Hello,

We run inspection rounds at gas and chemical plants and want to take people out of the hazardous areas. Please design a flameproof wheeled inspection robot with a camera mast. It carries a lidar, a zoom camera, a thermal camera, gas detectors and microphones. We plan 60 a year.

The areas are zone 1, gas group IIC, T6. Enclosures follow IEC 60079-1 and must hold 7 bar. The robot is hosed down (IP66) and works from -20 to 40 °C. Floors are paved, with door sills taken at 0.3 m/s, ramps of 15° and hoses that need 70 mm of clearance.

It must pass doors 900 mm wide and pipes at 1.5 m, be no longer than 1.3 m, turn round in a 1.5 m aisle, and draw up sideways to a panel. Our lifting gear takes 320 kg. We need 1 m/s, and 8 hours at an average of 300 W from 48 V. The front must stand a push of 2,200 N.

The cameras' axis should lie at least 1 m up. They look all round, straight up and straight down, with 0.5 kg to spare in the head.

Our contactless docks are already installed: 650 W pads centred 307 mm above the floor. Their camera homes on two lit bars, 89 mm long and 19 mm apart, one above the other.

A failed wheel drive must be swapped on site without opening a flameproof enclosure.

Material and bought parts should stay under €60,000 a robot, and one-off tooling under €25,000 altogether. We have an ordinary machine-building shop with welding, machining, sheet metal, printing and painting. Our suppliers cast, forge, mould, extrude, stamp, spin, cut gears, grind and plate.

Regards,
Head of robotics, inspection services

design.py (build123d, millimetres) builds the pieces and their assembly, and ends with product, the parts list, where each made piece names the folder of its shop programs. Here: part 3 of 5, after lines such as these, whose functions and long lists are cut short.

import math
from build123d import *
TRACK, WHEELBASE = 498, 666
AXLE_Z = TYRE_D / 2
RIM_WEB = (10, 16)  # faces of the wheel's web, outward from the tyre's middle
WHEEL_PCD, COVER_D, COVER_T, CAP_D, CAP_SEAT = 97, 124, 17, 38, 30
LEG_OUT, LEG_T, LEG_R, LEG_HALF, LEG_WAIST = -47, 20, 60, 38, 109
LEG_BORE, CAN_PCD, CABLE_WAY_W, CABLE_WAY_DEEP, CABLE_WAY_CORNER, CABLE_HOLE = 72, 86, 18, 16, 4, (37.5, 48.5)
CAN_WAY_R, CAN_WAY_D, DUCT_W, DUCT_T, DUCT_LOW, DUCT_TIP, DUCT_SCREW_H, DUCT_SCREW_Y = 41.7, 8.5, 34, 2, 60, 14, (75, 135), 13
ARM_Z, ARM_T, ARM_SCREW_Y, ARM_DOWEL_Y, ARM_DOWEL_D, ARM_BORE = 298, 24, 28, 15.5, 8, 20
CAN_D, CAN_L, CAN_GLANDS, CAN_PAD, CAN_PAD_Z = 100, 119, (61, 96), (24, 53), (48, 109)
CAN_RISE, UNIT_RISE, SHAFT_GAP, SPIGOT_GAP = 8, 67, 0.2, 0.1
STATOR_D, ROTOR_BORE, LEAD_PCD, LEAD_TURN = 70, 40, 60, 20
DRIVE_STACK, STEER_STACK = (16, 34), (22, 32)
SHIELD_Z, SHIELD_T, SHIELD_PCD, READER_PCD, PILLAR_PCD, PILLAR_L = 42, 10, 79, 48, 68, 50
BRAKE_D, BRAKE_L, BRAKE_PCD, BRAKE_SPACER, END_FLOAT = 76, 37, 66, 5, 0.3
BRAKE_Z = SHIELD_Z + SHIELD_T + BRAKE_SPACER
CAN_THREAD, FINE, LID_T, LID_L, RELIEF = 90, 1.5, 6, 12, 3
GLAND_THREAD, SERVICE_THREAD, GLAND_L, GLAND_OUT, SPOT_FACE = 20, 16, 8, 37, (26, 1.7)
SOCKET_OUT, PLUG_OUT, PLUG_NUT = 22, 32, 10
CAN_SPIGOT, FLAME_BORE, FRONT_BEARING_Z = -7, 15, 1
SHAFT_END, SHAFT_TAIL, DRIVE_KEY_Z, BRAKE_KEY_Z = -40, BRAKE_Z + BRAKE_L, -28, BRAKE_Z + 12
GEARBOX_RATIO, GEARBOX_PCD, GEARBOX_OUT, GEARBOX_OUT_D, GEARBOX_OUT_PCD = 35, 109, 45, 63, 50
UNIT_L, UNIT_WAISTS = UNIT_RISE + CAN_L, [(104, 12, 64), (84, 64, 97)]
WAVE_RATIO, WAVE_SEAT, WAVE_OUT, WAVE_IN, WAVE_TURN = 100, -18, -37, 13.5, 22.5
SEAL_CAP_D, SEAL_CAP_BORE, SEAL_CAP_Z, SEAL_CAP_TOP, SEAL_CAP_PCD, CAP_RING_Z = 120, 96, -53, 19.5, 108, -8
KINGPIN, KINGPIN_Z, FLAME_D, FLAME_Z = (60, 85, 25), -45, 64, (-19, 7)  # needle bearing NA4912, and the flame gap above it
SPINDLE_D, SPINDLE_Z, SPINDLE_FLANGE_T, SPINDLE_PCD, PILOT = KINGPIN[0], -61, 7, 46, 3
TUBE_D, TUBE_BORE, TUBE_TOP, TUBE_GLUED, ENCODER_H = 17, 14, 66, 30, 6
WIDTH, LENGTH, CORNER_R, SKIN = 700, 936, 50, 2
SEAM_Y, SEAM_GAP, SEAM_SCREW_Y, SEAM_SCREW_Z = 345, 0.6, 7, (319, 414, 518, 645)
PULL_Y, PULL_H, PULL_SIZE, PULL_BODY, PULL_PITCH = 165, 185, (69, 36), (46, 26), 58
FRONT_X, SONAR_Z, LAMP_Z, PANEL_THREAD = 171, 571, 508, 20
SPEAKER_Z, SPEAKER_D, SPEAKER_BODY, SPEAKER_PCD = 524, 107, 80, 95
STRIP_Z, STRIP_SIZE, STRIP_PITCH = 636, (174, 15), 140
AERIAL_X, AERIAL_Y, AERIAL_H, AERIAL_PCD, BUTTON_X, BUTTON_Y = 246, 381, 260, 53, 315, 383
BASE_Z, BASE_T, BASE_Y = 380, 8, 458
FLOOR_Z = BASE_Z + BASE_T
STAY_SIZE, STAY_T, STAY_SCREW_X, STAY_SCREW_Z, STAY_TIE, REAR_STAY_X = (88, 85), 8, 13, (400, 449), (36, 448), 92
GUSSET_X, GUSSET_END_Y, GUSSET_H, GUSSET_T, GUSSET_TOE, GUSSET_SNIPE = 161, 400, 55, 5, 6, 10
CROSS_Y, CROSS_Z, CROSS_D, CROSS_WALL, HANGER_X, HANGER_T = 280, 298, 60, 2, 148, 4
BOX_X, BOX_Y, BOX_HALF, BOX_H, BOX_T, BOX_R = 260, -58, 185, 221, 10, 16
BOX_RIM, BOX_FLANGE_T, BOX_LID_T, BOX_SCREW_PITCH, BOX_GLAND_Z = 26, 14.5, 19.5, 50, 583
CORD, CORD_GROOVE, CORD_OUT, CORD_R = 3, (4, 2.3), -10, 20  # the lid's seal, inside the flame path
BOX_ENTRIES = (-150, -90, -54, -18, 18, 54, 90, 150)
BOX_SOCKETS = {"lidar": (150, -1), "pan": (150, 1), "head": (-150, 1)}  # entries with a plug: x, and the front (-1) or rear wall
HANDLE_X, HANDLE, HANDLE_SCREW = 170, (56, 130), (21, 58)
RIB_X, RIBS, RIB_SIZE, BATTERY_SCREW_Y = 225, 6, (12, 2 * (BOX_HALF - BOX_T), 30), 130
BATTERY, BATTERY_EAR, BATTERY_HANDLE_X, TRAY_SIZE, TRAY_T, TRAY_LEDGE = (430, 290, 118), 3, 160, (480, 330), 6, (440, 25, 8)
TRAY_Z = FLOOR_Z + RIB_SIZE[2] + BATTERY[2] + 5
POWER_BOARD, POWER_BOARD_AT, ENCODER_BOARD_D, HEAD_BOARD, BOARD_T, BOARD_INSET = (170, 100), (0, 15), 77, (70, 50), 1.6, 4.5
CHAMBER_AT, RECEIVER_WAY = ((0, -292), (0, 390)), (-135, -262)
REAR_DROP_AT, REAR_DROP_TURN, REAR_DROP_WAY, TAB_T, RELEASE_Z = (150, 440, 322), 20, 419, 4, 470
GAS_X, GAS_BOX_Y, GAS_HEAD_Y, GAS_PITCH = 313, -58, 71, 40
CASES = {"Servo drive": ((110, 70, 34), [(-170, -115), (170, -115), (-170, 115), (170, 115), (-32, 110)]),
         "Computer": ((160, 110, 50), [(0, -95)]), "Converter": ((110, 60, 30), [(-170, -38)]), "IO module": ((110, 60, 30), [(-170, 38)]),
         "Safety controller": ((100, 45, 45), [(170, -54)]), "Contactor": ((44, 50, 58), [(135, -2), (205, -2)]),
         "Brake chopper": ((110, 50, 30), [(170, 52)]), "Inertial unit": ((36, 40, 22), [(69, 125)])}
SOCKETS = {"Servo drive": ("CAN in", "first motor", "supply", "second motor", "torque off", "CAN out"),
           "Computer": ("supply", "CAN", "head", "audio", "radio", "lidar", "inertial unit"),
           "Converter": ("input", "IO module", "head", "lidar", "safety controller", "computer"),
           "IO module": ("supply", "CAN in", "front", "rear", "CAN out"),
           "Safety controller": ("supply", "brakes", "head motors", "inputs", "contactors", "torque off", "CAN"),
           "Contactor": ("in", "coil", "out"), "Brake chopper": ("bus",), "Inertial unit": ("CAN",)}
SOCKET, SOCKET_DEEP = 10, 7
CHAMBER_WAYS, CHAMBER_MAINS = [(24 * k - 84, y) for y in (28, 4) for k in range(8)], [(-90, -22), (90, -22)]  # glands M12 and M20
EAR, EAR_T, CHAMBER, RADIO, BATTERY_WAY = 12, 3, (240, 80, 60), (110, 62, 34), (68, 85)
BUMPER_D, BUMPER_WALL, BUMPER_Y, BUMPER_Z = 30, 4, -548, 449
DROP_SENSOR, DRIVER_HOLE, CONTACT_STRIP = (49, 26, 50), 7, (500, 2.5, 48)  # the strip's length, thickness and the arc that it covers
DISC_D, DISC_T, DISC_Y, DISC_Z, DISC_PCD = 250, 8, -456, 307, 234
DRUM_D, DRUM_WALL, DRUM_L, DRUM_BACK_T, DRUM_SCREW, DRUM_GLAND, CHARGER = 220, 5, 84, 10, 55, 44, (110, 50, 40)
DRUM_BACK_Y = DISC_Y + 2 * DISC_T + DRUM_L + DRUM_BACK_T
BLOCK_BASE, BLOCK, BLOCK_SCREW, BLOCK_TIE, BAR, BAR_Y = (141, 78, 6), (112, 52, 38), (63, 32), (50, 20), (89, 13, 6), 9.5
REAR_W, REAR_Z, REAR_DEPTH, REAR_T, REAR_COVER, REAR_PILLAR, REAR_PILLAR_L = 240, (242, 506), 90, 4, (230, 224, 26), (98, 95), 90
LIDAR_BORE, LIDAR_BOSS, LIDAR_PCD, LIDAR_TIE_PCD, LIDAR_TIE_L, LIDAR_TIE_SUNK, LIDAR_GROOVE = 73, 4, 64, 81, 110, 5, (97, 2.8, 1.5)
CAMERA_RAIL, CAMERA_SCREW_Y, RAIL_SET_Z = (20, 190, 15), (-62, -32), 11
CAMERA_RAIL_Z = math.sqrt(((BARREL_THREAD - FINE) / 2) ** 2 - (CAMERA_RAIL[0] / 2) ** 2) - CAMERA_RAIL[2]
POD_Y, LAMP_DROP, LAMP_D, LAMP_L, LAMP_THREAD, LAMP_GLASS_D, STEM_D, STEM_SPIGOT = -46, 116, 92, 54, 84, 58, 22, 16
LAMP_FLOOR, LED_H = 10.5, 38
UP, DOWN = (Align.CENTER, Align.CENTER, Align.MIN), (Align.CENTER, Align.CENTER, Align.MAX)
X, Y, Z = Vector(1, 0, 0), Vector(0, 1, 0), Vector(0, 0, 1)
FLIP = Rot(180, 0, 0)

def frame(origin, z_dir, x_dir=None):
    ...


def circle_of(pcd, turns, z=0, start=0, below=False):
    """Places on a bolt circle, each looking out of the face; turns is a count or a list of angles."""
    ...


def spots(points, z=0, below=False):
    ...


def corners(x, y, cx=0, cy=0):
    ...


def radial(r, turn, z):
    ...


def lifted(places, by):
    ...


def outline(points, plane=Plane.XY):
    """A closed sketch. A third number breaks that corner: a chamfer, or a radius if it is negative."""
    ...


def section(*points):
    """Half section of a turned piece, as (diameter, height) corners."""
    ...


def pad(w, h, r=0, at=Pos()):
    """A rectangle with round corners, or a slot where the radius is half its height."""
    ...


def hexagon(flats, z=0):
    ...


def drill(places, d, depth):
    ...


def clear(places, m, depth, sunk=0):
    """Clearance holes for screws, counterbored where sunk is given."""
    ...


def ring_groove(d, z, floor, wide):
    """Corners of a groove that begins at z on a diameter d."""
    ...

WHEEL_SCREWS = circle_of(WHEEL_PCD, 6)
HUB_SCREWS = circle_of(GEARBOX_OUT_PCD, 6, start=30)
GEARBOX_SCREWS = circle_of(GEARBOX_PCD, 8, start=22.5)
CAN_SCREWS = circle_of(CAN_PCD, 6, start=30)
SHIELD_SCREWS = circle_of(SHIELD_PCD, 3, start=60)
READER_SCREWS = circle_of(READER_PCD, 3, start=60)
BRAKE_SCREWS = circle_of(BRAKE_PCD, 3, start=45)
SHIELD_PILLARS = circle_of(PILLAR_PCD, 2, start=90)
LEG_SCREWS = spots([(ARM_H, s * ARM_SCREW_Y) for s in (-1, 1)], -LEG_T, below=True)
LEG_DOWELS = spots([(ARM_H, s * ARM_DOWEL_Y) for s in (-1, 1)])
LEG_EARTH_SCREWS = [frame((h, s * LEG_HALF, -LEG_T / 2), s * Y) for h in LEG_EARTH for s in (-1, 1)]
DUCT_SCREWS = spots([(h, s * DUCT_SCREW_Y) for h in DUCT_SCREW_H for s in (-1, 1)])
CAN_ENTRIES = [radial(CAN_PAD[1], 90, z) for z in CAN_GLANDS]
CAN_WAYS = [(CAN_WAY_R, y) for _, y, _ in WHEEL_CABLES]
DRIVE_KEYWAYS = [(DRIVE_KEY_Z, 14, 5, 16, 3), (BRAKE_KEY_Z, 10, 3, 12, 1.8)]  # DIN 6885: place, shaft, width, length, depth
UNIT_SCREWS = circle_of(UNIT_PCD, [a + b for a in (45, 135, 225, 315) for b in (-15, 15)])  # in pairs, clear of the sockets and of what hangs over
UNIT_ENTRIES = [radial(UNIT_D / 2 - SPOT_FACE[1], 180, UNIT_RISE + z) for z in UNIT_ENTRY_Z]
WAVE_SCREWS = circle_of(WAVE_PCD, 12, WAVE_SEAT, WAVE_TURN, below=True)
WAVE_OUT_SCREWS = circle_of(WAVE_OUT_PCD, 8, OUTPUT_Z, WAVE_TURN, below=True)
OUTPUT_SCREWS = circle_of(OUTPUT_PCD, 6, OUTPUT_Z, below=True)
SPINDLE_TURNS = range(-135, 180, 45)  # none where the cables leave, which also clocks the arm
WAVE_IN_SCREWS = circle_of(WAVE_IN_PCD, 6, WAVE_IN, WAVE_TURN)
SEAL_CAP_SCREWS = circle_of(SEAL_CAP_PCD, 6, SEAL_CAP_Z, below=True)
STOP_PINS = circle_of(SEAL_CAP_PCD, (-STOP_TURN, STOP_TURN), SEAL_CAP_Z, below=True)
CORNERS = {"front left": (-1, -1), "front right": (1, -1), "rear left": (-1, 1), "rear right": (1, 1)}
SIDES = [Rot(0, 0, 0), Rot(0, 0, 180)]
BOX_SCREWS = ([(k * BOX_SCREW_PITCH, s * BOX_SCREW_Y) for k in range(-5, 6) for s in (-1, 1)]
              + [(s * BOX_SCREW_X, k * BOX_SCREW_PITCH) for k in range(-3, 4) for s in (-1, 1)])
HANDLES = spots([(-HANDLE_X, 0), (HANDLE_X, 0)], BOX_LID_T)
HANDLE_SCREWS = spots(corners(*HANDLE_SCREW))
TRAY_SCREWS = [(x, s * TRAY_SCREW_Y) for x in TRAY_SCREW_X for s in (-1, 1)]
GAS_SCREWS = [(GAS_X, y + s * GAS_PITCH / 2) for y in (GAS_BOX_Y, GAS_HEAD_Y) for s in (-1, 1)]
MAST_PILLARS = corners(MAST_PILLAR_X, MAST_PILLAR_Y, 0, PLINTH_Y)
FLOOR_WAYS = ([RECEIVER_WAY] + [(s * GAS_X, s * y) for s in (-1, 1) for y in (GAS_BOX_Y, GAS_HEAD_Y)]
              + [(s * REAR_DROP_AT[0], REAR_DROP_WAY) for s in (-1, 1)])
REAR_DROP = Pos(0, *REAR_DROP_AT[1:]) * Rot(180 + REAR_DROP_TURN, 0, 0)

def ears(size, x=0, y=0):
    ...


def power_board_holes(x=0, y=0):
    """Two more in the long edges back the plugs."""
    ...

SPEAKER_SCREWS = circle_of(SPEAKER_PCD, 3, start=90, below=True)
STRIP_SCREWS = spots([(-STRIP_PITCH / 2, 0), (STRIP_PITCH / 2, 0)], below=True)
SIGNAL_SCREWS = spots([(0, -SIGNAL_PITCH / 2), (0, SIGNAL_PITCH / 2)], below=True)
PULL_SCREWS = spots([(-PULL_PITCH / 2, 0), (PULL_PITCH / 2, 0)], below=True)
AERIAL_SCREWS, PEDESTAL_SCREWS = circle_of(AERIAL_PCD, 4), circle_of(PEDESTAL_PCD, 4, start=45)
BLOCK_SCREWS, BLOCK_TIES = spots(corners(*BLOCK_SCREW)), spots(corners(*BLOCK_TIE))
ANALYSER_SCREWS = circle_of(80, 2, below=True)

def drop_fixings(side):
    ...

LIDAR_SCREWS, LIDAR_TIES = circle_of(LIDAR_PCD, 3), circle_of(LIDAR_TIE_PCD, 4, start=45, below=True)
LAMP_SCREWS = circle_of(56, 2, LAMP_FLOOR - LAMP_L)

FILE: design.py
def make_standoff(m, flats, length, stud):
    with BuildPart() as standoff:
        extrude(hexagon(flats), length)
        Cylinder(m / 2, stud, align=DOWN)
        drill([Pos(0, 0, length)], m, min(2.5 * m, length - 1))
    return standoff.part


def make_cover_spacer():
    with BuildPart() as spacer:
        Cylinder(6, REAR_PILLAR_L, align=UP)
        drill([Pos(0, 0, REAR_PILLAR_L), FLIP], 4, 12)
    return spacer.part


def make_lock_nut():
    with BuildPart() as nut:
        extrude(hexagon(24), 3)
        drill([Pos(0, 0, 3)], PANEL_THREAD, 3)
    return nut.part


def make_gland(thread, stopped=False):
    """Flameproof gland; a stopped one has a plug in its seal."""
    with BuildPart() as gland:
        revolve(section((0, -GLAND_L), (thread, -GLAND_L, 0.7), (thread, 0), (thread + 4, 0), (thread + 4, 1), (20, 1), (20, 30), (24, 30), (24, GLAND_OUT, 1.5), (0, GLAND_OUT)), Axis.Z)
        extrude(Rot(0, 0, 30) * hexagon(thread + 5, 7), 6)
        extrude(Rot(0, 0, 30) * hexagon(24, 18), 12)
        drill([Pos(0, 0, GLAND_OUT)], 15, 4)
        drill([Pos(0, 0, GLAND_OUT)], thread - 8, 8 if stopped else GLAND_OUT + GLAND_L)
    return gland.part


def make_socket(capped=False):
    """Flameproof socket with potted contacts and a keyway; its nose is threaded for the plug's nut, or for a cap."""
    with BuildPart() as body:
        revolve(section((0, -GLAND_L), (GLAND_THREAD, -GLAND_L, 0.7), *ring_groove(GLAND_THREAD, 0, 23.5, 3), (GLAND_THREAD, SOCKET_OUT, 0.7), (0, SOCKET_OUT)), Axis.Z)
        extrude(Rot(0, 0, 30) * hexagon(24, 2.5), 6)
        if capped:
            revolve(section((0, 10), (25, 10), (25, SOCKET_OUT + 3, 1.5), (0, SOCKET_OUT + 3)), Axis.Z)
        else:
            drill([Pos(0, 0, SOCKET_OUT)], 15, 10)
            extrude(pad(3, 2.2, at=Pos(7.2, 0, SOCKET_OUT)), -10, mode=Mode.SUBTRACT)
    return body.part


def make_cable_plug():
    """z = 0 lies on the socket's nose."""
    with BuildPart() as body:
        revolve(section((0, -9.5), (14.8, -9.5, 0.5), (14.8, 0), (GLAND_THREAD, 0), (GLAND_THREAD, -PLUG_NUT), (25, -PLUG_NUT, 0.7), (25, 6, 0.7), (21, 6), (21, PLUG_OUT, 2),
                        (9.2, PLUG_OUT), (9.2, PLUG_OUT - 8), (0, PLUG_OUT - 8)), Axis.Z)
        extrude(pad(2, 2, at=Pos(7.4, 0)), -9)
    return body.part


def make_plug(thread, length, flats, high, bore=0):
    with BuildPart() as fitting:
        extrude(hexagon(flats), high)
        Cylinder(thread / 2, length, align=DOWN)
        if bore:
            drill([Pos(0, 0, high)], bore, high + length)
    return fitting.part


def bail(at, length, reach):
    """A handle's bail of 8 mm bar, folded flat."""
    extrude(pad(reach, length, 10, at) - pad(reach - 16, length - 16, 2, at), 8)


def make_lid_handle():
    with BuildPart() as handle:
        extrude(pad(*HANDLE, 4), EAR_T)
        bail(Pos(0, 0, EAR_T), 104, 50)
        clear(lifted(HANDLE_SCREWS, EAR_T), 4, EAR_T)
    return handle.part


def make_contact_strip():
    """Lies along the front of the bumper's tube"""
    length, thick, arc = CONTACT_STRIP
    with BuildPart() as ribbon:
        revolve(pad(length, thick, at=Rot(-arc / 2, 0, 0) * Pos(0, -(BUMPER_D + thick) / 2)), Axis.X, arc)
    return ribbon.part


def make_grommet(d, length):
    """Pushed into a hole of diameter d, up to its flange. Its ribs are drawn as a plain oversize"""
    with BuildPart() as grommet:
        revolve(section((0.7 * d, -length), (d + 0.2, -length, 0.4), (d + 0.2, 0), (d + 3, 0), (d + 3, 1.5, -0.6), (0.7 * d, 1.5, -0.4)), Axis.Z)
    return grommet.part


def make_tube_plug():
    """Its fins are drawn as a plain oversize"""
    rib = BUMPER_D - 2 * BUMPER_WALL + 0.4
    with BuildPart() as cap:
        revolve(section((0, -12), (rib, -12, 1), (rib, 0), (BUMPER_D, 0), (BUMPER_D, 4, -3), (0, 4)), Axis.Z)
    return cap.part


# ---------------------------------------------------------------- gearbox, brake, encoders

def make_gearbox_housing():
    with BuildPart() as housing:
        revolve(section((25, -11.2), (20, -11.2), (20, -12.5), (LEG_BORE - 0.03, -12.5, 0.8), (LEG_BORE - 0.03, 0), (118, 0), (118, 8, 0.5), (90, 8), (90, 39, 1), (GEARBOX_OUT_D + 1, 39),
                        (GEARBOX_OUT_D + 1, 25), (25, 25)), Axis.Z)
        clear(lifted(GEARBOX_SCREWS, 8), 5, 8)
    return housing.part


def make_gearbox_output():
    with BuildPart() as output:
        revolve(section((0, 25.3), (GEARBOX_OUT_D - 0.03, 25.3), (GEARBOX_OUT_D - 0.03, GEARBOX_OUT, 0.4), (0, GEARBOX_OUT)), Axis.Z)
        drill(lifted(HUB_SCREWS, GEARBOX_OUT), 6, 11)
    return output.part


def make_gearbox_input():
    with BuildPart() as sun:
        revolve(section((14, -11), (24.4, -11), (24.4, 25), (0, 25), (0, 14), (14, 14)), Axis.Z)
        extrude(pad(9.3, 5, at=Pos(4.65, 0, -11)), 25, mode=Mode.SUBTRACT)
    return sun.part


def make_brake_body():
    """Friction flange, three sleeves, and the coil body with its armature."""
    with BuildPart() as brake:
        revolve(section((19, 0), (BRAKE_D, 0), (BRAKE_D, 5), (19, 5)), Axis.Z)
        with Locations(*BRAKE_SCREWS):
            Cylinder(3.5, 12, align=UP)
        revolve(section((19, 10.65), (BRAKE_D, 10.65), (BRAKE_D, BRAKE_L, 0.8), (19, BRAKE_L)), Axis.Z)
        drill(lifted(BRAKE_SCREWS, BRAKE_L), 4.3, BRAKE_L)
    return brake.part


def make_brake_disc():
    with BuildPart() as disc:
        revolve(section((10, 5.1), (57, 5.1), (57, 10.5), (18, 10.5), (18, 19), (10, 19)), Axis.Z)
        extrude(pad(6.4, 3, at=Pos(3.2, 0)), 19, mode=Mode.SUBTRACT)
    return disc.part


def make_encoder_reader():
    with BuildPart() as reader:
        revolve(section((22, 0), (56, 0), (56, ENCODER_H), (22, ENCODER_H)), Axis.Z)
        drill(lifted(READER_SCREWS, ENCODER_H), 3.2, ENCODER_H)
    return reader.part


def make_encoder_ring():
    with BuildPart() as ring:
        revolve(section((TUBE_D + 0.04, ENCODER_H + 0.3), (39, ENCODER_H + 0.3), (39, ENCODER_H + 2.5), (24, ENCODER_H + 2.5), (24, ENCODER_H + 7), (TUBE_D + 0.04, ENCODER_H + 7)), Axis.Z)
    return ring.part


PILLAR_TOP = SHIELD_Z + SHIELD_T + PILLAR_L


def make_slip_ring_case():
    with BuildPart() as case:
        revolve(section((10.5, TUBE_TOP + 2), (22, TUBE_TOP + 2), (22, PILLAR_TOP), (0, PILLAR_TOP), (0, TUBE_TOP + 10), (10.5, TUBE_TOP + 10)), Axis.Z)
        extrude(pad(PILLAR_PCD + 10, 22, 5, Pos(0, 0, PILLAR_TOP) * Rot(0, 0, 90)), BOARD_T)
        drill(lifted(SHIELD_PILLARS, PILLAR_TOP + BOARD_T), 3.2, BOARD_T)
    return case.part


def make_slip_ring_rotor():
    with BuildPart() as rotor:
        revolve(section((0, TUBE_TOP - 8), (TUBE_BORE - 0.1, TUBE_TOP - 8), (TUBE_BORE - 0.1, TUBE_TOP + 1), (10.2, TUBE_TOP + 1), (10.2, TUBE_TOP + 9.8), (0, TUBE_TOP + 9.8)), Axis.Z)
    return rotor.part


# ---------------------------------------------------------------- electrical units, sensors and fittings

def make_case(size):
    """A cased unit with a fixing ear at each end."""
    with BuildPart() as case:
        extrude(pad(*size[:2], 3), size[2])
        extrude(pad(size[0] + 2 * EAR, min(size[1] - 8, 30), 2), EAR_T)
        clear(spots(ears(size), EAR_T), 4, EAR_T)
    return case.part


def socket_row(piece):
    length, count = CASES[piece][0][0], len(SOCKETS[piece])
    return [length / count * (k + 0.5) - length / 2 for k in range(count)]


def make_tray_unit(piece):
    """A case with a row of keyed sockets along its top, and cooling ribs beside them."""
    length, width, height = CASES[piece][0]
    half = SOCKET / 2
    with BuildPart() as unit:
        add(make_case(CASES[piece][0]))
        for x in socket_row(piece):
            extrude(outline([(x - half, -half), (x + half, -half), (x + half, half, 2), (x - half, half)], Plane.XY.offset(height)), -SOCKET_DEEP, mode=Mode.SUBTRACT)
        for y in range(14, width // 2 - 10, 7):
            extrude([pad(length, 4, at=Pos(0, s * y, height)).face() for s in (-1, 1)], -5, mode=Mode.SUBTRACT)
    return unit.part


def make_terminal_chamber():
    with BuildPart() as chamber:
        add(make_case(CHAMBER))
        for points, flats, high, bore in ((CHAMBER_WAYS, 15, 18, 5), (CHAMBER_MAINS, 24, 25, 11)):
            extrude([at * hexagon(flats).face() for at in spots(points, CHAMBER[2])], high)
            drill(spots(points, CHAMBER[2] + high), bore, high)
    return chamber.part


BATTERY_LEADS = [(BATTERY_WAY[0] + x, BATTERY_WAY[1] + y) for x, y in ((-3.5, -2), (3.5, -2), (0, 4.5))]  # minus, plus, and the pair that switches it on


def make_battery():
    """A folding handle lies in a well at each end of its top."""
    with BuildPart() as battery:
        extrude(pad(*BATTERY[:2], 6), BATTERY[2])
        extrude(pad(TRAY_SIZE[0], BATTERY[1] - 2, 4), BATTERY_EAR)
        clear(spots(corners(RIB_X, BATTERY_SCREW_Y), BATTERY_EAR), 6, BATTERY_EAR)
        for at in spots([(-BATTERY_HANDLE_X, 0), (BATTERY_HANDLE_X, 0)], BATTERY[2] - 10):
            extrude(pad(84, 140, 10, at), 10, mode=Mode.SUBTRACT)
            bail(at, 120, 56)
        with Locations(*spots(BATTERY_LEADS, BATTERY[2])):
            Cylinder(3, 3, align=UP)
    return battery.part


def make_sonar():
    with BuildPart() as sonar:
        revolve(section((0, -34), (PANEL_THREAD, -34, 1), (PANEL_THREAD, 0), (31, 0), (31, 4, 1), (21, 4), (21, 1.5), (0, 1.5)), Axis.Z)
    return sonar.part


def make_sonar_face():
    with BuildPart() as face:
        revolve(section((0, 1.5), (21, 1.5), (21, 3), (0, 3.5)), Axis.Z)
    return face.part


def make_head_lamp():
    with BuildPart() as lamp:
        revolve(section((0, -30), (PANEL_THREAD, -30, 1), (PANEL_THREAD, 0), (33, 0), (33, 5, -3), (0, 6)), Axis.Z)
    return lamp.part


def make_speaker():
    with BuildPart() as speaker:
        revolve(section((0, -40), (SPEAKER_BODY, -40, 4), (SPEAKER_BODY, 0), (SPEAKER_D, 0), (SPEAKER_D, 5.5, 1.5), (SPEAKER_D - 10, 5.5), (41, 1), (0, 1)), Axis.Z)
        drill(SPEAKER_SCREWS, 3, 4.5)
    return speaker.part


def make_speaker_dome():
    with BuildPart() as dome:
        revolve(section((0, 1), (41, 1), (41, 5, -3), (0, 6)), Axis.Z)
    return dome.part


def make_light_strip():
    with BuildPart() as light:
        extrude(pad(*STRIP_SIZE, STRIP_SIZE[1] / 2), 5.5)
        drill(STRIP_SCREWS, 3, 4.5)
    return light.part


def make_signal_housing():
    with BuildPart() as housing:
        extrude(pad(36, 116, 6), 9)
        extrude(pad(18, 96, 4, Pos(0, 0, 9)), -3, mode=Mode.SUBTRACT)
        drill(SIGNAL_SCREWS, 3, 4.5)
    return housing.part


def make_signal_lens():
    with BuildPart() as lens:
        extrude(outline([(-9, 0), (9, 0), (9, 48, -4), (-9, 48, -4)], Plane.XY.offset(6)), 4)
    return lens.part


def make_flush_pull():
    with BuildPart() as pull:
        extrude(pad(*PULL_SIZE, 2), 5.5)
        extrude(pad(*PULL_BODY, 3), -12)
        extrude(pad(PULL_BODY[0] - 4, PULL_BODY[1] - 6, 2, Pos(0, 0, 5.5)), -15, mode=Mode.SUBTRACT)
        drill(PULL_SCREWS, 3, 4.5)
    return pull.part


def make_button():
    with BuildPart() as button:
        revolve(section((0, -40), (PANEL_THREAD, -40, 1), (PANEL_THREAD, 0), (34, 0), (34, 8, 1.5), (24, 8), (24, 20), (12.2, 20), (12.2, 6), (0, 6)), Axis.Z)
    return button.part


def make_knob():
    with BuildPart() as knob:
        revolve(section((0, 11), (12, 11), (12, 25), (29, 25, 1), (29, 35, -4), (0, 35)), Axis.Z)
    return knob.part


def make_aerial_base():
    with BuildPart() as base:
        revolve(section((0, -14), (14, -14), (14, 0), (62, 0), (62, 4, 0.5), (43, 4), (43, 37, 1), (0, 37)), Axis.Z)
        clear(lifted(AERIAL_SCREWS, 4), 3, 4)
    return base.part


def make_aerial():
    with BuildPart() as whip:
        revolve(section((0, 37), (37, 37), (37, 72, 1.5), (30, 72), (30, AERIAL_H - 17), (34, AERIAL_H - 17), (34, AERIAL_H, -3), (0, AERIAL_H)), Axis.Z)
    return whip.part


def make_drop_sensor():
    with BuildPart() as sensor:
        extrude(pad(*DROP_SENSOR[:2], 4), -DROP_SENSOR[2])
        extrude(pad(34, 10, 5), -1, mode=Mode.SUBTRACT)
        drill(drop_fixings(-1) + drop_fixings(1), 4, 7)
    return sensor.part


GAS_FIXINGS = spots([(0, -GAS_PITCH / 2), (0, GAS_PITCH / 2)])


def make_gas_detector():
    """Four-gas detector; hangs from z = 0 and looks along +x. Eight screws hold its cover, and a gland stands on its side."""
    face = frame((30, 0, -51.5), X, Y)
    screws = [face * at for at in spots(corners(40, 43) + [(-42, 0), (42, 0), (0, -45), (0, 45)])]
    with BuildPart() as box:
        extrude(pad(97, 103, 10, face), -55)
        extrude(pad(99, 105, 11, face * Pos(0, 0, -7)) - pad(95, 101, 9, face * Pos(0, 0, -7)), -1, mode=Mode.SUBTRACT)
        drill(screws, 9, 5)
        with Locations(*lifted(screws, -5)):
            Cylinder(3.5, 4, align=UP)
        extrude([at * hexagon(3, -1).face() for at in screws], -2, mode=Mode.SUBTRACT)
        extrude(frame((2, 48, -75), Y) * hexagon(20), 20)
        drill(GAS_FIXINGS, 6, 12)
    return box.part


def make_sound_head():
    """Round flameproof head with the leak microphone."""
    with BuildPart() as head:
        extrude(pad(40, 56, 4), -22)
        with Locations(frame((-25, 0, -53), X)):
            Cylinder(40, 58, align=UP)
        revolve(pad(1, 2, at=Pos(25, 0, -13) * Rot(90, 0, 0)), Axis((0, 0, -53), X), mode=Mode.SUBTRACT)  # the seam of its screwed cover
        drill(GAS_FIXINGS, 6, 12)
    return head.part


def make_gas_analyser():
    with BuildPart() as analyser:
        revolve(section((0, 0), (130, 0), (130, 30), (150, 30), (150, 60, 3), (0, 60)), Axis.Z)
        drill(ANALYSER_SCREWS, 4, 10)
    return analyser.part


def make_receiver_coil():
    with BuildPart() as coil:
        revolve(section((50, -14), (190, -14, 1), (190, 0), (50, 0)), Axis.Z)
        drill(BLOCK_SCREWS, 4, 8)
    return coil.part


def make_light_bar():
    with BuildPart() as bar:
        extrude(pad(*BAR[:2], 4), BAR[2])
    return bar.part

def make_lidar():
    with BuildPart() as lidar:
        revolve(section((0, 0), (LIDAR_BORE - 1, 0), (LIDAR_BORE - 1, 3), (55, 3), (55, 28, 0.5), (53, 28), (53, 80), (55, 80), (55, 88, 3), (0, 88)), Axis.Z)
        clear(lifted(LIDAR_SCREWS, 3), 3, 3)
    return lidar.part


def make_pane(d):
    with BuildPart() as pane:
        revolve(section((0, -4), (d + 8, -4), (d + 8, 2), (d, 2), (d, LID_T), (0, LID_T)), Axis.Z)
    return pane.part


CAMERA_FIXINGS = [frame((0, CAMERA_RAIL_Z, -y), Y) for y in CAMERA_SCREW_Y]


def make_camera(width, lens):
    with BuildPart() as camera:
        extrude(pad(width, CAMERA_RAIL_Z + 28, 4, Pos(0, CAMERA_RAIL_Z / 2 - 14, 14)), 78)
        revolve(section((0, 92), (lens, 92), (lens, 104, 1), (lens - 8, 104), (0, 102)), Axis.Z)
        drill(CAMERA_FIXINGS, 3, 6)
    return camera.part


def make_led_module():
    with BuildPart() as module:
        revolve(section((0, 0), (66, 0), (66, 4), (36, 4), (36, 22), (48, LED_H), (44, LED_H), (20, 24), (0, 24)), Axis.Z)
        clear(lifted(LAMP_SCREWS, LAMP_L - LAMP_FLOOR + 4), 3, 4)
    return module.part


# ---------------------------------------------------------------- motors and reducers from their data sheets

FRAMELESS_OD = 70  # stator's outer diameter
FRAMELESS_WINDING = 5  # height of an end winding
FRAMELESS_GAP_D = 51  # stator's inner diameter
FRAMELESS_GAP = 0.6  # air gap between rotor and stator
FRAMELESS_BORE = 40  # rotor's bore
FRAMELESS_RIM = 2  # bare rim on the stack's end faces, outside the windings
FRAMELESS_SLOTS = 18  # stator slots
FRAMELESS_POLES = 20  # rotor poles
FRAMELESS_WIRE = 1.8  # phase lead's outer diameter


def make_frameless_stack(length):
    with BuildPart() as stack:
        with Locations((0, 0, length / 2)):
            Cylinder(FRAMELESS_OD / 2, length)
            Cylinder(FRAMELESS_GAP_D / 2, length, mode=Mode.SUBTRACT)
        with Locations((0, 0, length / 2)):
            with PolarLocations(FRAMELESS_GAP_D / 2, FRAMELESS_SLOTS):
                Box(2.4, 1.2, length, mode=Mode.SUBTRACT)  # slot mouths between the teeth
    return stack.part


def make_frameless_windings(length):
    tall = FRAMELESS_WINDING
    outer, inner = FRAMELESS_OD / 2 - FRAMELESS_RIM, FRAMELESS_GAP_D / 2 + 1.3
    with BuildPart() as windings:
        for z in (-tall / 2, length + tall / 2):
            with Locations((0, 0, z)):
                Cylinder(outer, tall)
                Cylinder(inner, tall, mode=Mode.SUBTRACT)
        ends = windings.edges().filter_by(GeomType.CIRCLE).group_by(Axis.Z)
        chamfer(ends[0] + ends[-1], tall * 0.3)
        for z in (-tall, length + tall):
            with Locations((0, 0, z)):
                with PolarLocations((outer + inner) / 2, FRAMELESS_SLOTS):
                    Box(outer - inner + 2, 0.5 + FRAMELESS_OD / 150, tall * 1.5, mode=Mode.SUBTRACT)  # between the coils
    return windings.part


def make_frameless_rotor(length):
    outer = FRAMELESS_GAP_D / 2 - FRAMELESS_GAP
    with BuildPart() as rotor:
        with Locations((0, 0, length / 2)):
            Cylinder(outer, length + 4)  # the magnets stand 2 mm out at each end
            Cylinder(FRAMELESS_BORE / 2, length + 4, mode=Mode.SUBTRACT)
            with PolarLocations(outer, FRAMELESS_POLES):
                Box((outer - FRAMELESS_BORE / 2) * 1.1, 0.5, length + 4, mode=Mode.SUBTRACT)  # between the magnets
    return rotor.part


def make_frameless_leads(length):
    top = length + FRAMELESS_WINDING
    mid = (FRAMELESS_OD / 2 - FRAMELESS_RIM + FRAMELESS_GAP_D / 2 + 1.3) / 2
    with BuildPart() as leads:
        for k in (-1, 0, 1):  # three phases; the first 15 mm of about 300
            with Locations(Location((0, 0, 0), (0, 0, 180 + (k + 0.5) * 360 / FRAMELESS_SLOTS)) * Location((mid, 0, top + 7.5))):
                Cylinder(FRAMELESS_WIRE / 2, 15)
    return leads.part


REDUCER_OD = 95  # flange diameter
REDUCER_FT = 8  # flange thickness
REDUCER_PCD = 84  # flange bolt circle
REDUCER_N = 12  # flange screws
REDUCER_HOLE = 3.5  # flange screw holes
REDUCER_BODY = 74  # body diameter below and above the flange, h7 below
REDUCER_DEPTH = 25.5  # body below the seat
REDUCER_OUTZ = 19  # output face above the seat
REDUCER_L = 51.5  # length of the hollow shaft, which is the length over all
REDUCER_BORE = 21  # free bore for cables
REDUCER_SHAFT = 26  # shaft diameter at the output
REDUCER_OUTD = 62  # output face diameter
REDUCER_OPCD = 46  # output bolt circle
REDUCER_ON = 8  # output threads
REDUCER_OM = 4  # output thread
REDUCER_IND = 34  # input end diameter, h7
REDUCER_IPCD = 27.5  # input bolt circle
REDUCER_IM = 3  # input threads, six, for a pulley or rotor


def make_reducer_housing():
    up = (Align.CENTER, Align.CENTER, Align.MIN)
    with BuildPart() as case:
        with Locations((0, 0, -REDUCER_DEPTH)):
            Cylinder(REDUCER_BODY / 2, REDUCER_DEPTH + REDUCER_OUTZ - 1, align=up)
        chamfer(case.edges().filter_by(GeomType.CIRCLE), 0.8)
        Cylinder(REDUCER_OD / 2, REDUCER_FT, align=up)
        with Locations((0, 0, REDUCER_FT)):
            with PolarLocations(REDUCER_PCD / 2, REDUCER_N):
                Hole(REDUCER_HOLE / 2, REDUCER_FT)
        with BuildSketch(Plane.XY.offset(0.2 * REDUCER_DEPTH - REDUCER_DEPTH)):  # joint of the input cover
            Circle(REDUCER_BODY / 2 + 1)
            Circle(REDUCER_BODY / 2 - 0.4, mode=Mode.SUBTRACT)
        extrude(amount=0.5, mode=Mode.SUBTRACT)
        with Locations((0, 0, -REDUCER_DEPTH)):
            with PolarLocations(0.43 * REDUCER_BODY, 6, start_angle=30):  # sunk screws of the cover
                Cylinder(0.035 * REDUCER_BODY, 4, mode=Mode.SUBTRACT)
        with Locations((0, 0, 2)):  # the output turns in here, on its rollers
            Cylinder(REDUCER_OUTD / 2 + 0.45, REDUCER_OUTZ, align=up, mode=Mode.SUBTRACT)
        Hole(REDUCER_SHAFT / 2 + 0.45)
    return case.part


def make_reducer_output():
    with BuildPart() as disc:
        with Locations((0, 0, 2.3)):
            Cylinder(REDUCER_OUTD / 2, REDUCER_OUTZ - 2.3, align=(Align.CENTER, Align.CENTER, Align.MIN))
        chamfer(disc.edges().filter_by(GeomType.CIRCLE), 0.5)
        with Locations((0, 0, REDUCER_OUTZ)):
            with PolarLocations(REDUCER_OPCD / 2, REDUCER_ON):
                Hole(REDUCER_OM / 2, 1.5 * REDUCER_OM)
            Cylinder(REDUCER_SHAFT / 2 + 2.5, 2, mode=Mode.SUBTRACT)  # seat of the shaft's seal
        Hole(REDUCER_SHAFT / 2 + 0.45)
    return disc.part


def make_reducer_input_shaft():
    low, up = REDUCER_OUTZ + 1 - REDUCER_L, (Align.CENTER, Align.CENTER, Align.MIN)
    with BuildPart() as shaft:
        with Locations((0, 0, low)):
            Cylinder(REDUCER_SHAFT / 2, REDUCER_L, align=up)
            Cylinder(REDUCER_IND / 2, -REDUCER_DEPTH - 0.4 - low, align=up)
        with Locations((0, 0, low)):
            with PolarLocations(REDUCER_IPCD / 2, 6):
                Cylinder(REDUCER_IM / 2, 9, mode=Mode.SUBTRACT)
        Hole(REDUCER_BORE / 2)
        chamfer(shaft.faces().sort_by(Axis.Z)[-1].edges(), 0.5)
    return shaft.part


WORM_BOX_L = 58  # gearbox length
WORM_BOX_W = 40  # gearbox width
WORM_BOX_H = 33  # gearbox height
WORM_END = 18  # from the shaft to the gearbox's far end
WORM_MOTOR = 31.5  # motor diameter
WORM_MOTOR_L = 52  # motor length
WORM_SHAFT = 8  # output shaft's diameter
WORM_OUT = 15  # shaft beyond the mounting face
WORM_FLAT = 7  # shaft across its flat
WORM_FLAT_L = 12  # length of the flat
WORM_BACK = 0  # shaft beyond the other side (0 = one shaft end)
WORM_BOSS = 13  # diameter of the bush round the shaft
WORM_BOSS_H = 1  # height of that bush
WORM_HX = 48  # fixing holes, along the gearbox
WORM_HY = 30  # fixing holes, across
WORM_SCREW = 4  # fixing thread, metric coarse
WORM_DEEP = 6  # depth of the thread


def make_worm_gearbox():
    mid = WORM_END - WORM_BOX_L / 2
    with BuildPart() as gearbox:
        with Locations((mid, 0, -WORM_BOX_H / 2)):
            Box(WORM_BOX_L, WORM_BOX_W, WORM_BOX_H)
        fillet(gearbox.edges().filter_by(Axis.Z), 3)
        with BuildSketch(Plane.XY.offset(-2)):
            with Locations((mid, 0)):
                RectangleRounded(WORM_BOX_L, WORM_BOX_W, 3)
                RectangleRounded(WORM_BOX_L - 0.8, WORM_BOX_W - 0.8, 2.6, mode=Mode.SUBTRACT)
        extrude(amount=-0.4, mode=Mode.SUBTRACT)  # the joint under the cover plate
        with Locations((0, 0, WORM_BOSS_H / 2)):
            Cylinder(WORM_BOSS / 2, WORM_BOSS_H)
        with Locations((0, 0, -WORM_BOX_H / 2)):
            Cylinder(WORM_SHAFT / 2 + 0.05, 2 * WORM_BOX_H, mode=Mode.SUBTRACT)
        with Locations(*[(mid + x * WORM_HX / 2, y * WORM_HY / 2, -WORM_DEEP / 2) for x in (-1, 1) for y in (-1, 1)]):
            Cylinder(WORM_SCREW / 2, WORM_DEEP, mode=Mode.SUBTRACT)
    return gearbox.part


def make_worm_motor():
    back = WORM_END - WORM_BOX_L - WORM_MOTOR_L
    with BuildPart() as motor:
        with Locations(Location((back + WORM_MOTOR_L / 2, 0, -WORM_BOX_H / 2), (0, 90, 0))):
            Cylinder(WORM_MOTOR / 2, WORM_MOTOR_L)
        fillet(motor.faces().sort_by(Axis.X)[0].edges(), 1.5)
        with Locations(Location((back - 1.2, 0, -WORM_BOX_H / 2), (0, 90, 0))):
            Cylinder(WORM_MOTOR * 0.2, 2.4)  # the rear bearing
    return motor.part


def make_worm_tags():
    back = WORM_END - WORM_BOX_L - WORM_MOTOR_L
    with BuildPart() as tags:
        with Locations((back - 4, WORM_MOTOR * 0.33, -WORM_BOX_H / 2), (back - 4, -WORM_MOTOR * 0.33, -WORM_BOX_H / 2)):
            Box(8, 0.5, 2.8)
            Cylinder(0.6, 3, rotation=(90, 0, 0), mode=Mode.SUBTRACT)
    return tags.part


def make_worm_shaft():
    with BuildPart() as shaft:
        with Locations((0, 0, (WORM_OUT - WORM_BOX_H - WORM_BACK) / 2)):
            Cylinder(WORM_SHAFT / 2, WORM_OUT + WORM_BOX_H + WORM_BACK)
        chamfer(shaft.edges().filter_by(GeomType.CIRCLE), 0.4)
        with Locations((WORM_FLAT, 0, WORM_OUT - WORM_FLAT_L / 2)):
            Box(WORM_SHAFT, WORM_SHAFT, WORM_FLAT_L, mode=Mode.SUBTRACT)
        if WORM_BACK:
            with Locations((WORM_FLAT, 0, WORM_FLAT_L / 2 - WORM_BOX_H - WORM_BACK)):
                Box(WORM_SHAFT, WORM_SHAFT, WORM_FLAT_L, mode=Mode.SUBTRACT)
    return shaft.part


GEARMOTOR_D = 22  # gearbox diameter
GEARMOTOR_MOTOR = 21.9  # motor diameter
GEARMOTOR_GEAR = 21.7  # gearbox length, longer with each stage
GEARMOTOR_CAN = 32  # motor length behind it
GEARMOTOR_ENC = 0  # encoder's length behind the motor, without its plug; 0 without one
GEARMOTOR_SHAFT = 4  # shaft diameter
GEARMOTOR_FLAT = 3.5  # shaft thickness at the flat
GEARMOTOR_CUT = 8  # length of the flat
GEARMOTOR_E = 12  # shaft length from the front face
GEARMOTOR_BOSS = 12  # centring boss diameter
GEARMOTOR_BH = 2  # centring boss height
GEARMOTOR_PCD = 17  # bolt circle
GEARMOTOR_N = 4  # tapped holes
GEARMOTOR_MS = 2.5  # thread of the holes
GEARMOTOR_DEEP = 4  # depth of the holes


def make_gearmotor_gearbox():
    with BuildPart() as box:
        with Locations((0, 0, -GEARMOTOR_GEAR / 2)):
            Cylinder(GEARMOTOR_D / 2, GEARMOTOR_GEAR)
        chamfer(box.edges(), 0.4)
        with BuildSketch(Plane.XY.offset(-GEARMOTOR_DEEP - 1), Plane.XY.offset(2 - GEARMOTOR_GEAR)):
            Circle(GEARMOTOR_D / 2)
            Circle(GEARMOTOR_D / 2 - 0.4, mode=Mode.SUBTRACT)
        extrude(amount=0.5, mode=Mode.SUBTRACT)  # joints of front cover, ring gear and motor flange
        with Locations((0, 0, GEARMOTOR_BH / 2)):
            Cylinder(GEARMOTOR_BOSS / 2, GEARMOTOR_BH)
        with PolarLocations(GEARMOTOR_PCD / 2, GEARMOTOR_N, 45):
            Cylinder(GEARMOTOR_MS / 2, 2 * GEARMOTOR_DEEP, mode=Mode.SUBTRACT)
        Cylinder(GEARMOTOR_SHAFT / 2 + 0.1, 2 * GEARMOTOR_DEEP, mode=Mode.SUBTRACT)
    return box.part


def make_gearmotor_motor():
    end = -GEARMOTOR_GEAR - GEARMOTOR_CAN
    with BuildPart() as motor:
        with Locations((0, 0, end + GEARMOTOR_CAN / 2)):
            Cylinder(GEARMOTOR_MOTOR / 2, GEARMOTOR_CAN)
        fillet(motor.edges().group_by(Axis.Z)[0], GEARMOTOR_MOTOR * 0.03)
        with Locations((0, 0, end + GEARMOTOR_CAN * 0.45)):
            Cylinder(GEARMOTOR_MOTOR / 2 + 0.08, GEARMOTOR_CAN * 0.6)  # flux ring rolled round the can
        if GEARMOTOR_ENC:
            with Locations((0, 0, end - GEARMOTOR_ENC / 2)):
                Cylinder(GEARMOTOR_MOTOR * 0.45, GEARMOTOR_ENC)  # encoder under its cap
            with Locations((0, -GEARMOTOR_MOTOR * 0.2, end - GEARMOTOR_ENC - 2)):
                Box(15, 5, 5)  # six-way plug
            with Locations((0, -GEARMOTOR_MOTOR * 0.2, end - GEARMOTOR_ENC - 3)):
                Box(13, 3.6, 4, mode=Mode.SUBTRACT)
        else:
            with Locations((0, 0, end - 1)):
                Cylinder(GEARMOTOR_MOTOR * 0.16, 2)  # rear bearing
            with Locations((GEARMOTOR_MOTOR * 0.33, 0, end - 2.5), (-GEARMOTOR_MOTOR * 0.33, 0, end - 2.5)):
                Box(0.5, GEARMOTOR_MOTOR * 0.09, 7)  # terminals
    return motor.part


def make_gearmotor_shaft():
    with BuildPart() as shaft:
        with Locations((0, 0, (GEARMOTOR_E - GEARMOTOR_DEEP) / 2)):
            Cylinder(GEARMOTOR_SHAFT / 2, GEARMOTOR_E + GEARMOTOR_DEEP)
        chamfer(shaft.edges().group_by(Axis.Z)[-1], 0.4)
        with Locations((GEARMOTOR_FLAT, 0, GEARMOTOR_E - GEARMOTOR_CUT / 2)):
            Box(GEARMOTOR_SHAFT, GEARMOTOR_SHAFT, GEARMOTOR_CUT, mode=Mode.SUBTRACT)  # the flat
    return shaft.part


# ---------------------------------------------------------------- the order of assembly, which also places every copy

PLACES, BODIES, JOINS = {}, {"chassis": []}, []


class Bench:
    """The steps of one sub-assembly, laid out in its own frame; a way is given in that frame too."""

    def __init__(self, name, at=Pos(), body="chassis"):
        self.name, self.at, self.body, self.steps = name, at, body, []

    def way(self, way):
        return [round(v, 5) for v in (self.at * Pos(way)).position - self.at.position]

    def copy(self, piece, at, body=None):
        PLACES.setdefault(piece, []).append(self.at * at)
        name = f"{piece}-{len(PLACES[piece])}"
        BODIES.setdefault(body or self.body, []).append(name)
        return name

    def step(self, names, way=Z, travel=400, path=()):
        """A path gives several moves, from the place outward."""
        way_in = {"path": [self.way(move) for move in path]} if path else {"from": self.way(way), "travel": travel}
        self.steps.append({"put": names, **way_in} if self.steps else {"put": names})

    def put(self, piece, at=Pos(), way=Z, travel=400, body=None, **joins):
        """One copy; a keyword such as weld=[...] joins it to copies that are there."""
        name = self.copy(piece, at, body)
        self.step([name], way, travel)
        JOINS.extend([name, other, how] for how, others in joins.items() for other in others)
        return name

    def unit(self, parts, at=Pos(), way=Z, travel=400):
        """The parts of one bought unit, each with its body."""
        names = [self.copy(piece, at, body) for piece, body in parts]
        self.step(names, way, travel)
        return names

    def fit(self, piece, places, travel=80, body=None):
        """Copies that each come in along their own axis, as screws do."""
        names, ways = [], {}
        for at in places:
            names.append(self.copy(piece, at, body))
            ways.setdefault(tuple(round(v, 5) + 0 for v in Plane(at).z_dir), []).append(names[-1])
        for way, some in ways.items():
            self.step(some, Vector(way), travel)
        return names

    def aside(self, name, at=Pos(), body=None):
        return Bench(f"{self.name} {name}".strip(), self.at * at, body or self.body)

    def shifted(self, at, body=None):
        """The same sub-assembly, laid out in another frame."""
        other = self.aside("", at, body)
        other.steps = self.steps
        return other

    def add(self, other, way=Z, travel=400, path=()):
        self.steps.append({"group": other.name, "steps": other.steps})
        self.step(["@" + other.name], way, travel, path)


def join(how, *pairs):
    JOINS.extend([a, b, how] for a, b in pairs)


def bearing(bench, size, at, way, inner=None, outer=None):
    return bench.unit([(f"Bearing {size} inner ring", inner), (f"Bearing {size} outer ring", outer)], at, way)


def shut(bench, piece, thread, at, pane=None):
    """Screws in a lid with its O-ring, and its pane if it has one."""
    lid = bench.aside(f"{piece.lower()} {len(PLACES.get(piece, [])) + 1}", at)
    name = lid.put(piece)
    if pane:
        lid.put(pane[0], Pos(0, 0, pane[1]), -Z, glue=[name])
    lid.put(f"O ring {thread - 3}x2", Pos(0, 0, -RELIEF / 2), -Z)
    bench.add(lid, Plane(at).z_dir)


def line(bench, size, places, walls):
    """Pushes a grommet into each cable hole."""
    join("press", *zip(bench.fit(f"Grommet {size}", places, 20), walls))


def plug_in(bench, sockets):
    bench.fit("Cable plug", lifted(sockets, SOCKET_OUT), 15)


def stator(bench, use, stack, housing):
    """Bonds a stator into its housing, with the leads toward the bearing shield's notch."""
    at = Pos(0, 0, stack[0]) * Rot(0, 0, 180 - LEAD_TURN / 2)
    iron, *_ = bench.unit([(f"{use} {part}", None) for part in ("stator", "windings", "leads")], at)
    join("glue", (iron, housing))
    return iron


JOINTS, COUPLES, DRIVES, WHEELS = [], [], [], []


def hinge(name, on, at, limits=None):
    JOINTS.append({"name": name, "type": "hinge", "on": on, "moves": name, "at": list(at.position), "axis": [round(v, 5) for v in Plane(at).z_dir],
                   **({"range": list(limits)} if limits else {})})


def wave_unit(bench, name, limits, rated, peak, speed, slip_ring=False):
    """Frameless motor, hollow strain wave reducer, kingpin and absolute encoder in a flameproof housing."""
    rotor, top, room = name + " rotor", SHIELD_Z + SHIELD_T, bench.shifted(Pos(0, 0, UNIT_RISE))
    hinge(name, "chassis", bench.at, limits)
    hinge(rotor, "chassis", bench.at)
    housing = bench.put("Unit housing")
    iron = stator(room, "Steering", STEER_STACK, housing)
    gear = room.aside("reducer")
    _, output, wave = gear.unit([("Wave reducer housing", None), ("Wave reducer output", name), ("Wave reducer input", rotor)],
                                Pos(0, 0, WAVE_SEAT) * Rot(0, 0, WAVE_TURN) * FLIP)
    sleeve = gear.put("Rotor sleeve", body=rotor)
    gear.fit("Screw M3x8", lifted(WAVE_IN_SCREWS, 4), body=rotor)
    magnets = gear.put("Steering rotor", Pos(0, 0, STEER_STACK[0]), body=rotor, glue=[sleeve])
    room.add(gear, -Z)
    room.fit("Screw M3x16", lifted(WAVE_SCREWS, 8))
    bench.put("Output flange", way=-Z, body=name)
    bench.fit("Screw M4x10", lifted(WAVE_OUT_SCREWS, -5), body=name)
    core = bench.aside("spindle", body=name)
    tube = core.put("Cable tube")
    spindle = core.put("Spindle", way=-Z, glue=[tube])
    core.put("Tube bushing", Pos(0, 0, SPINDLE_Z + 6), -Z, glue=[tube])  # both cables' sheaths and screens end in it; above it their loose cores take the twist
    bench.add(core, -Z)
    bench.fit("Screw M5x16", lifted(OUTPUT_SCREWS, SPINDLE_FLANGE_T), 120, name)
    cap = bench.aside("cap")
    seal_cap = cap.put("Seal cap")
    cap.put("O ring 93x2", Pos(0, 0, CAP_RING_Z))
    if not slip_ring:
        join("press", *[(pin, seal_cap) for pin in cap.fit("Stop pin", lifted(STOP_PINS, -16))])
    bench.add(cap, -Z)
    bench.fit("Screw M4x40", lifted(SEAL_CAP_SCREWS, -8))
    inner, outer = bearing(bench, "NA4912", Pos(0, 0, KINGPIN_Z), -Z, inner=name)
    join("press", (inner, spindle), (outer, seal_cap))
    bench.put("Shaft seal 60", Pos(0, 0, SEAL_CAP_Z), -Z, press=[seal_cap])
    rear = room.aside("shield")
    shield = rear.put("Bearing shield", Pos(0, 0, SHIELD_Z))
    inner, outer = bearing(rear, "6803", Pos(0, 0, SHIELD_Z + 3 + END_FLOAT), -Z, inner=name)
    join("press", (outer, shield), (inner, tube))
    room.add(rear)
    room.fit("Screw M3x16", lifted(SHIELD_SCREWS, top))
    _, ring = room.unit([("Encoder reader", None), ("Encoder ring", name)], Pos(0, 0, top))
    join("glue", (ring, tube))
    room.fit("Screw M3x12", lifted(READER_SCREWS, top + ENCODER_H))
    if slip_ring:
        room.fit("Standoff M3x50", lifted(SHIELD_PILLARS, top))
        _, stub = room.unit([("Slip ring case", None), ("Slip ring rotor", name)])
        join("glue", (stub, tube))
        room.fit("Screw M3x6", lifted(SHIELD_PILLARS, PILLAR_TOP + BOARD_T))
    else:
        bench.fit("Socket", UNIT_ENTRIES)
        shut(bench, "Motor lid", CAN_THREAD, Pos(0, 0, UNIT_L))
    COUPLES.append({"follows": rotor, "drive": name, "ratio": -WAVE_RATIO, "between": [wave, output], "unit": True})
    DRIVES.append({"joint": name, "by": [iron, magnets], "rated": rated, "peak": peak, "speed": speed})


LEG_AT = frame((LEG_OUT, 0, AXLE_Z), X, Z)
CAN_AT = frame((LEG_OUT - LEG_T, 0, AXLE_Z), -X, Z)
ENCODER_BOARD_TOP = BRAKE_Z + BRAKE_L + BRAKE_SPACER + BOARD_T
AXLE_AT = frame((0, 0, AXLE_Z), X, Z)
MODULES = {name: Pos(x * TRACK / 2, y * WHEELBASE / 2) * SIDES[x < 0] for name, (x, y) in CORNERS.items()}


def wheel_motor(bench, rotor):
    """Frameless motor on its own shaft and bearings, with brake and encoder, in the can."""
    top, room = SHIELD_Z + SHIELD_T, bench.shifted(Pos(0, 0, CAN_RISE))
    can = bench.put("Motor can")
    iron = stator(room, "Drive", DRIVE_STACK, can)
    for at in spots(CAN_WAYS, 6):  # each with its cable, whose cores are joined to the leads in the shield's notch
        bench.put("Can bushing", at, -Z, glue=[can])
    sun_key, brake_key = [(f"Key {w}x{length}", radial(d / 2 - deep, 0, z), X) for z, d, w, length, deep in DRIVE_KEYWAYS]
    core = room.aside("rotor", body=rotor)
    shaft = core.put("Rotor shaft")
    magnets = core.put("Drive rotor", Pos(0, 0, DRIVE_STACK[0]), glue=[shaft])
    front = bearing(core, "6002", Pos(0, 0, FRONT_BEARING_Z), -Z, outer=bench.body)
    rear = bearing(core, "6000", Pos(0, 0, SHIELD_Z), Z, outer=bench.body)
    core.put(*brake_key)
    core.put("Encoder magnet", Pos(0, 0, SHAFT_TAIL), glue=[shaft])
    room.add(core)
    room.put(*sun_key, body=rotor)
    shield = room.put("Bearing shield", Pos(0, 0, SHIELD_Z))
    join("press", (front[0], shaft), (rear[0], shaft), (front[1], can), (rear[1], shield))
    room.fit("Screw M3x16", lifted(SHIELD_SCREWS, top))
    room.fit("Brake spacer", lifted(BRAKE_SCREWS, top))
    room.unit([("Brake body", None), ("Brake disc", rotor)], Pos(0, 0, BRAKE_Z))
    room.fit("Brake spacer", lifted(BRAKE_SCREWS, BRAKE_Z + BRAKE_L))
    room.put("Encoder board", Pos(0, 0, ENCODER_BOARD_TOP) * FLIP)
    room.fit("Screw M4x55", lifted(BRAKE_SCREWS, ENCODER_BOARD_TOP))
    shut(bench, "Motor lid", CAN_THREAD, Pos(0, 0, CAN_L))
    bench.fit("Service gland", CAN_ENTRIES)
    bench.put("O ring 64x2", Pos(0, 0, -6.75), -Z)
    return iron, magnets


def wheel_module(robot, corner):
    steer, wheel = "steer " + corner, "wheel " + corner
    rotor = wheel + " rotor"
    module = robot.aside(corner, MODULES[corner], steer)
    unit = module.shifted(Pos(0, 0, BASE_Z), "chassis")
    wave_unit(unit, steer, (-90, 90), 40, 82, 90)
    arm = module.put("Steering arm", Pos(0, 0, ARM_Z), -Z)
    module.fit("Screw M6x30", circle_of(SPINDLE_PCD, SPINDLE_TURNS, ARM_Z + 7, below=True))
    for at in lifted(LEG_DOWELS, -12):
        module.put("Leg dowel", LEG_AT * at, -X, press=[arm])
    leg = module.aside("leg", LEG_AT)
    leg.put("Leg")
    leg.fit("Button screw M4x6", LEG_EARTH_SCREWS)
    motor = module.aside("motor", CAN_AT)
    iron, magnets = wheel_motor(motor, rotor)
    leg.add(motor, -Z)
    leg.fit("Screw M5x25", lifted(CAN_SCREWS, -6))
    _, output, sun = leg.unit([("Gearbox housing", None), ("Gearbox output", wheel), ("Gearbox input", rotor)])
    leg.fit("Screw M5x20", lifted(GEARBOX_SCREWS, 8))
    leg.put("Hub", Pos(0, 0, -LEG_OUT), body=wheel)
    leg.fit("Screw M6x20", lifted(HUB_SCREWS, RIM_WEB[1] - 7 - LEG_OUT), body=wheel)
    module.add(leg, -X)
    module.fit("Screw M8x25", [LEG_AT * at for at in lifted(LEG_SCREWS, -9)])
    module.put("Cable cover", LEG_AT, X)
    module.fit("Button screw M3x6", [LEG_AT * at for at in lifted(DUCT_SCREWS, DUCT_T)])
    disc = module.aside("wheel", AXLE_AT, wheel)
    rim = disc.put("Rim")
    tyre = disc.put("Tyre", glue=[rim])
    module.add(disc, X)
    cover = module.put("Hub cover", AXLE_AT * Pos(0, 0, RIM_WEB[1]), X, body=wheel)
    module.fit("Screw M6x30", [AXLE_AT * at for at in lifted(WHEEL_SCREWS, RIM_WEB[1] + COVER_T - 7)], body=wheel)
    module.put("Hub cap", AXLE_AT * Pos(0, 0, RIM_WEB[1] + COVER_T), X, body=wheel, snap=[cover])
    robot.add(module, -Z, 600)
    robot.fit("Screw M6x18", [MODULES[corner] * at for at in lifted(UNIT_SCREWS, FLOOR_Z)], 300)
    plug_in(robot, [unit.at * at for at in UNIT_ENTRIES])
    axle = frame((MODULES[corner] * AXLE_AT).position, X)
    hinge(wheel, steer, axle)
    hinge(rotor, steer, axle)
    WHEELS.append([wheel, tyre])
    COUPLES.append({"follows": rotor, "drive": wheel, "ratio": GEARBOX_RATIO, "between": [sun, output], "unit": True})
    # 1.25 N m x 35 x 0.92; 2400 rpm / 35 gives 1 m/s. On a slope the downhill wheels do most: the rated torque climbs 18 degrees, and a short ramp
    DRIVES.append({"joint": wheel, "by": [iron, magnets], "rated": 40, "peak": 110, "speed": 410, "brake": True})


BOX_AT = Pos(0, BOX_Y, FLOOR_Z)
DISC_AT = frame((0, DISC_Y, DISC_Z), -Y, X)
CHAMBERS = [at * side for at, side in zip(spots(CHAMBER_AT, FLOOR_Z), SIDES)]
DRUM_BACK_AT = Pos(0, 0, -2 * DISC_T - DRUM_L)


def box_entry(x, wall):
    return frame((x, BOX_Y + wall * BOX_HALF, BOX_GLAND_Z), wall * Y, Z)


def chassis(robot):
    """The welded frame, MAG, painted as one. The side frames are welded from inside, since the doors lie on them."""
    base = robot.put("Base plate", Pos(0, 0, BASE_Z))
    front = robot.put("Box wall", BOX_AT, weld=[base])
    rear = robot.put("Box wall", BOX_AT * SIDES[1], weld=[base, front])
    for k in range(RIBS):
        robot.put("Floor rib", BOX_AT * Pos(RIB_X * (2 * k / (RIBS - 1) - 1), 0), weld=[base, front, rear])
    for side, wall in zip(SIDES, (front, rear)):
        robot.put("Tray ledge", BOX_AT * side * Pos(0, BOX_T - BOX_HALF, TRAY_Z - FLOOR_Z), weld=[wall])
    for piece, side, wall in (("Front gusset", SIDES[1], front), ("Rear gusset", SIDES[0], rear)):
        for s in (-1, 1):
            robot.put(piece, BOX_AT * side * Pos(s * GUSSET_X, BOX_HALF), weld=[base, wall])
    robot.put("Box flange", BOX_AT * Pos(0, 0, BOX_H), weld=[front, rear])
    for side in SIDES:
        robot.put("Side frame", side, weld=[base])
        for s in (-1, 1):
            robot.put("Corner post", side * Pos(0, s * SEAM_Y), Plane(side).x_dir, weld=[base])
    for side, x in zip(SIDES, (FRONT_X, REAR_STAY_X)):
        for s in (-1, 1):
            robot.put("Stay", side * frame((s * x, SKIN - LENGTH / 2, 0), -Y, X), -Plane(side).y_dir, weld=[base])
    for y in (-CROSS_Y, CROSS_Y):
        brace = robot.aside(f"brace {len(PLACES.get('Cross tube', [])) + 1}", Pos(0, y, CROSS_Z))
        tube = brace.put("Cross tube", Rot(0, 90, 0))
        join("weld", *[(brace.put("Hanger", frame((s * HANGER_X, 0, 0), s * X, s * Y), s * X, weld=[tube]), base) for s in (-1, 1)])
        robot.add(brace, -Z)
    robot.put("Receiver bracket", frame((0, DRUM_BACK_Y, DISC_Z), -Y, X), -Y, weld=[base])
    for s in (-1, 1):
        robot.put("Sensor tab", Pos(s * (REAR_DROP_AT[0] - (DROP_SENSOR[0] + TAB_T) / 2), 0), -Z, weld=[base])
    line(robot, "18x8", spots(FLOOR_WAYS, FLOOR_Z), len(FLOOR_WAYS) * [base])


def cased(bench, piece, size, at, screw="Screw M4x10"):
    bench.put(piece, at, Plane(at).z_dir)
    bench.fit(screw, [at * ear for ear in spots(ears(size), EAR_T)])


def electrics(robot):
    for at in CHAMBERS:
        robot.step([robot.copy("Terminal chamber", at)], path=(30 * Z, -25 * Plane(at).y_dir, 400 * Z))
        robot.fit("Screw M4x10", [at * ear for ear in spots(ears(CHAMBER), EAR_T)])
    robot.fit("Cable gland", [box_entry(x, wall) for wall in (-1, 1) for x in BOX_ENTRIES if (x, wall) not in BOX_SOCKETS.values()], 15)
    robot.fit("Socket", [box_entry(*place) for place in BOX_SOCKETS.values()], 15)
    robot.put("Battery", BOX_AT * Pos(0, 0, RIB_SIZE[2]))
    robot.fit("Screw M6x16", [BOX_AT * at for at in spots(corners(RIB_X, BATTERY_SCREW_Y), RIB_SIZE[2] + BATTERY_EAR)], 300)
    tray = robot.aside("tray", Pos(0, BOX_Y, TRAY_Z + TRAY_T))
    line(tray, "22x5", [Pos(*BATTERY_WAY)], [tray.put("Tray", Pos(0, 0, -TRAY_T))])
    holes = power_board_holes(*POWER_BOARD_AT)
    tray.fit("Standoff M3x8", spots(holes))
    tray.put("Power board", Pos(*POWER_BOARD_AT, 8))
    tray.fit("Screw M3x6", spots(holes, 8 + BOARD_T))
    for piece, (size, places) in CASES.items():
        for at in spots(places):
            tray.put(piece, at)
    tray.fit("Screw M4x10", spots([p for size, places in CASES.values() for at in places for p in ears(size, *at)], EAR_T))
    robot.add(tray)
    robot.fit("Screw M5x12", [tray.at * at for at in spots(TRAY_SCREWS)], 120)
    lid = robot.aside("box lid", BOX_AT * Pos(0, 0, BOX_H + BOX_FLANGE_T))
    lid.put("Box lid")
    lid.put("Lid seal", Pos(0, 0, CORD_GROOVE[1] / 2), -Z)
    lid.fit("Lid handle", HANDLES)
    lid.fit("Screw M4x10", [at * screw for at in HANDLES for screw in lifted(HANDLE_SCREWS, EAR_T)])
    robot.add(lid)
    robot.fit("Screw M10x35", [lid.at * at for at in spots(BOX_SCREWS, BOX_LID_T)])
    robot.fit("Mast pillar", spots(MAST_PILLARS, FLOOR_Z), 400)
    robot.fit("Screw M6x25", spots(MAST_PILLARS, BASE_Z, below=True), 30)
    for side in SIDES:
        robot.put("Gas detector", side * Pos(GAS_X, GAS_BOX_Y, BASE_Z), -Z)
        robot.put("Sound head", side * Pos(GAS_X, GAS_HEAD_Y, BASE_Z), -Z)
        robot.fit("Screw M6x18", [side * at for at in spots(GAS_SCREWS, FLOOR_Z)], 30)
    for s in (-1, 1):
        at = Pos(s * REAR_DROP_AT[0], 0) * REAR_DROP
        robot.fit("Drop sensor", [at])
        robot.fit("Screw M4x10", [at * screw for screw in lifted(drop_fixings(-s), TAB_T)], 30)
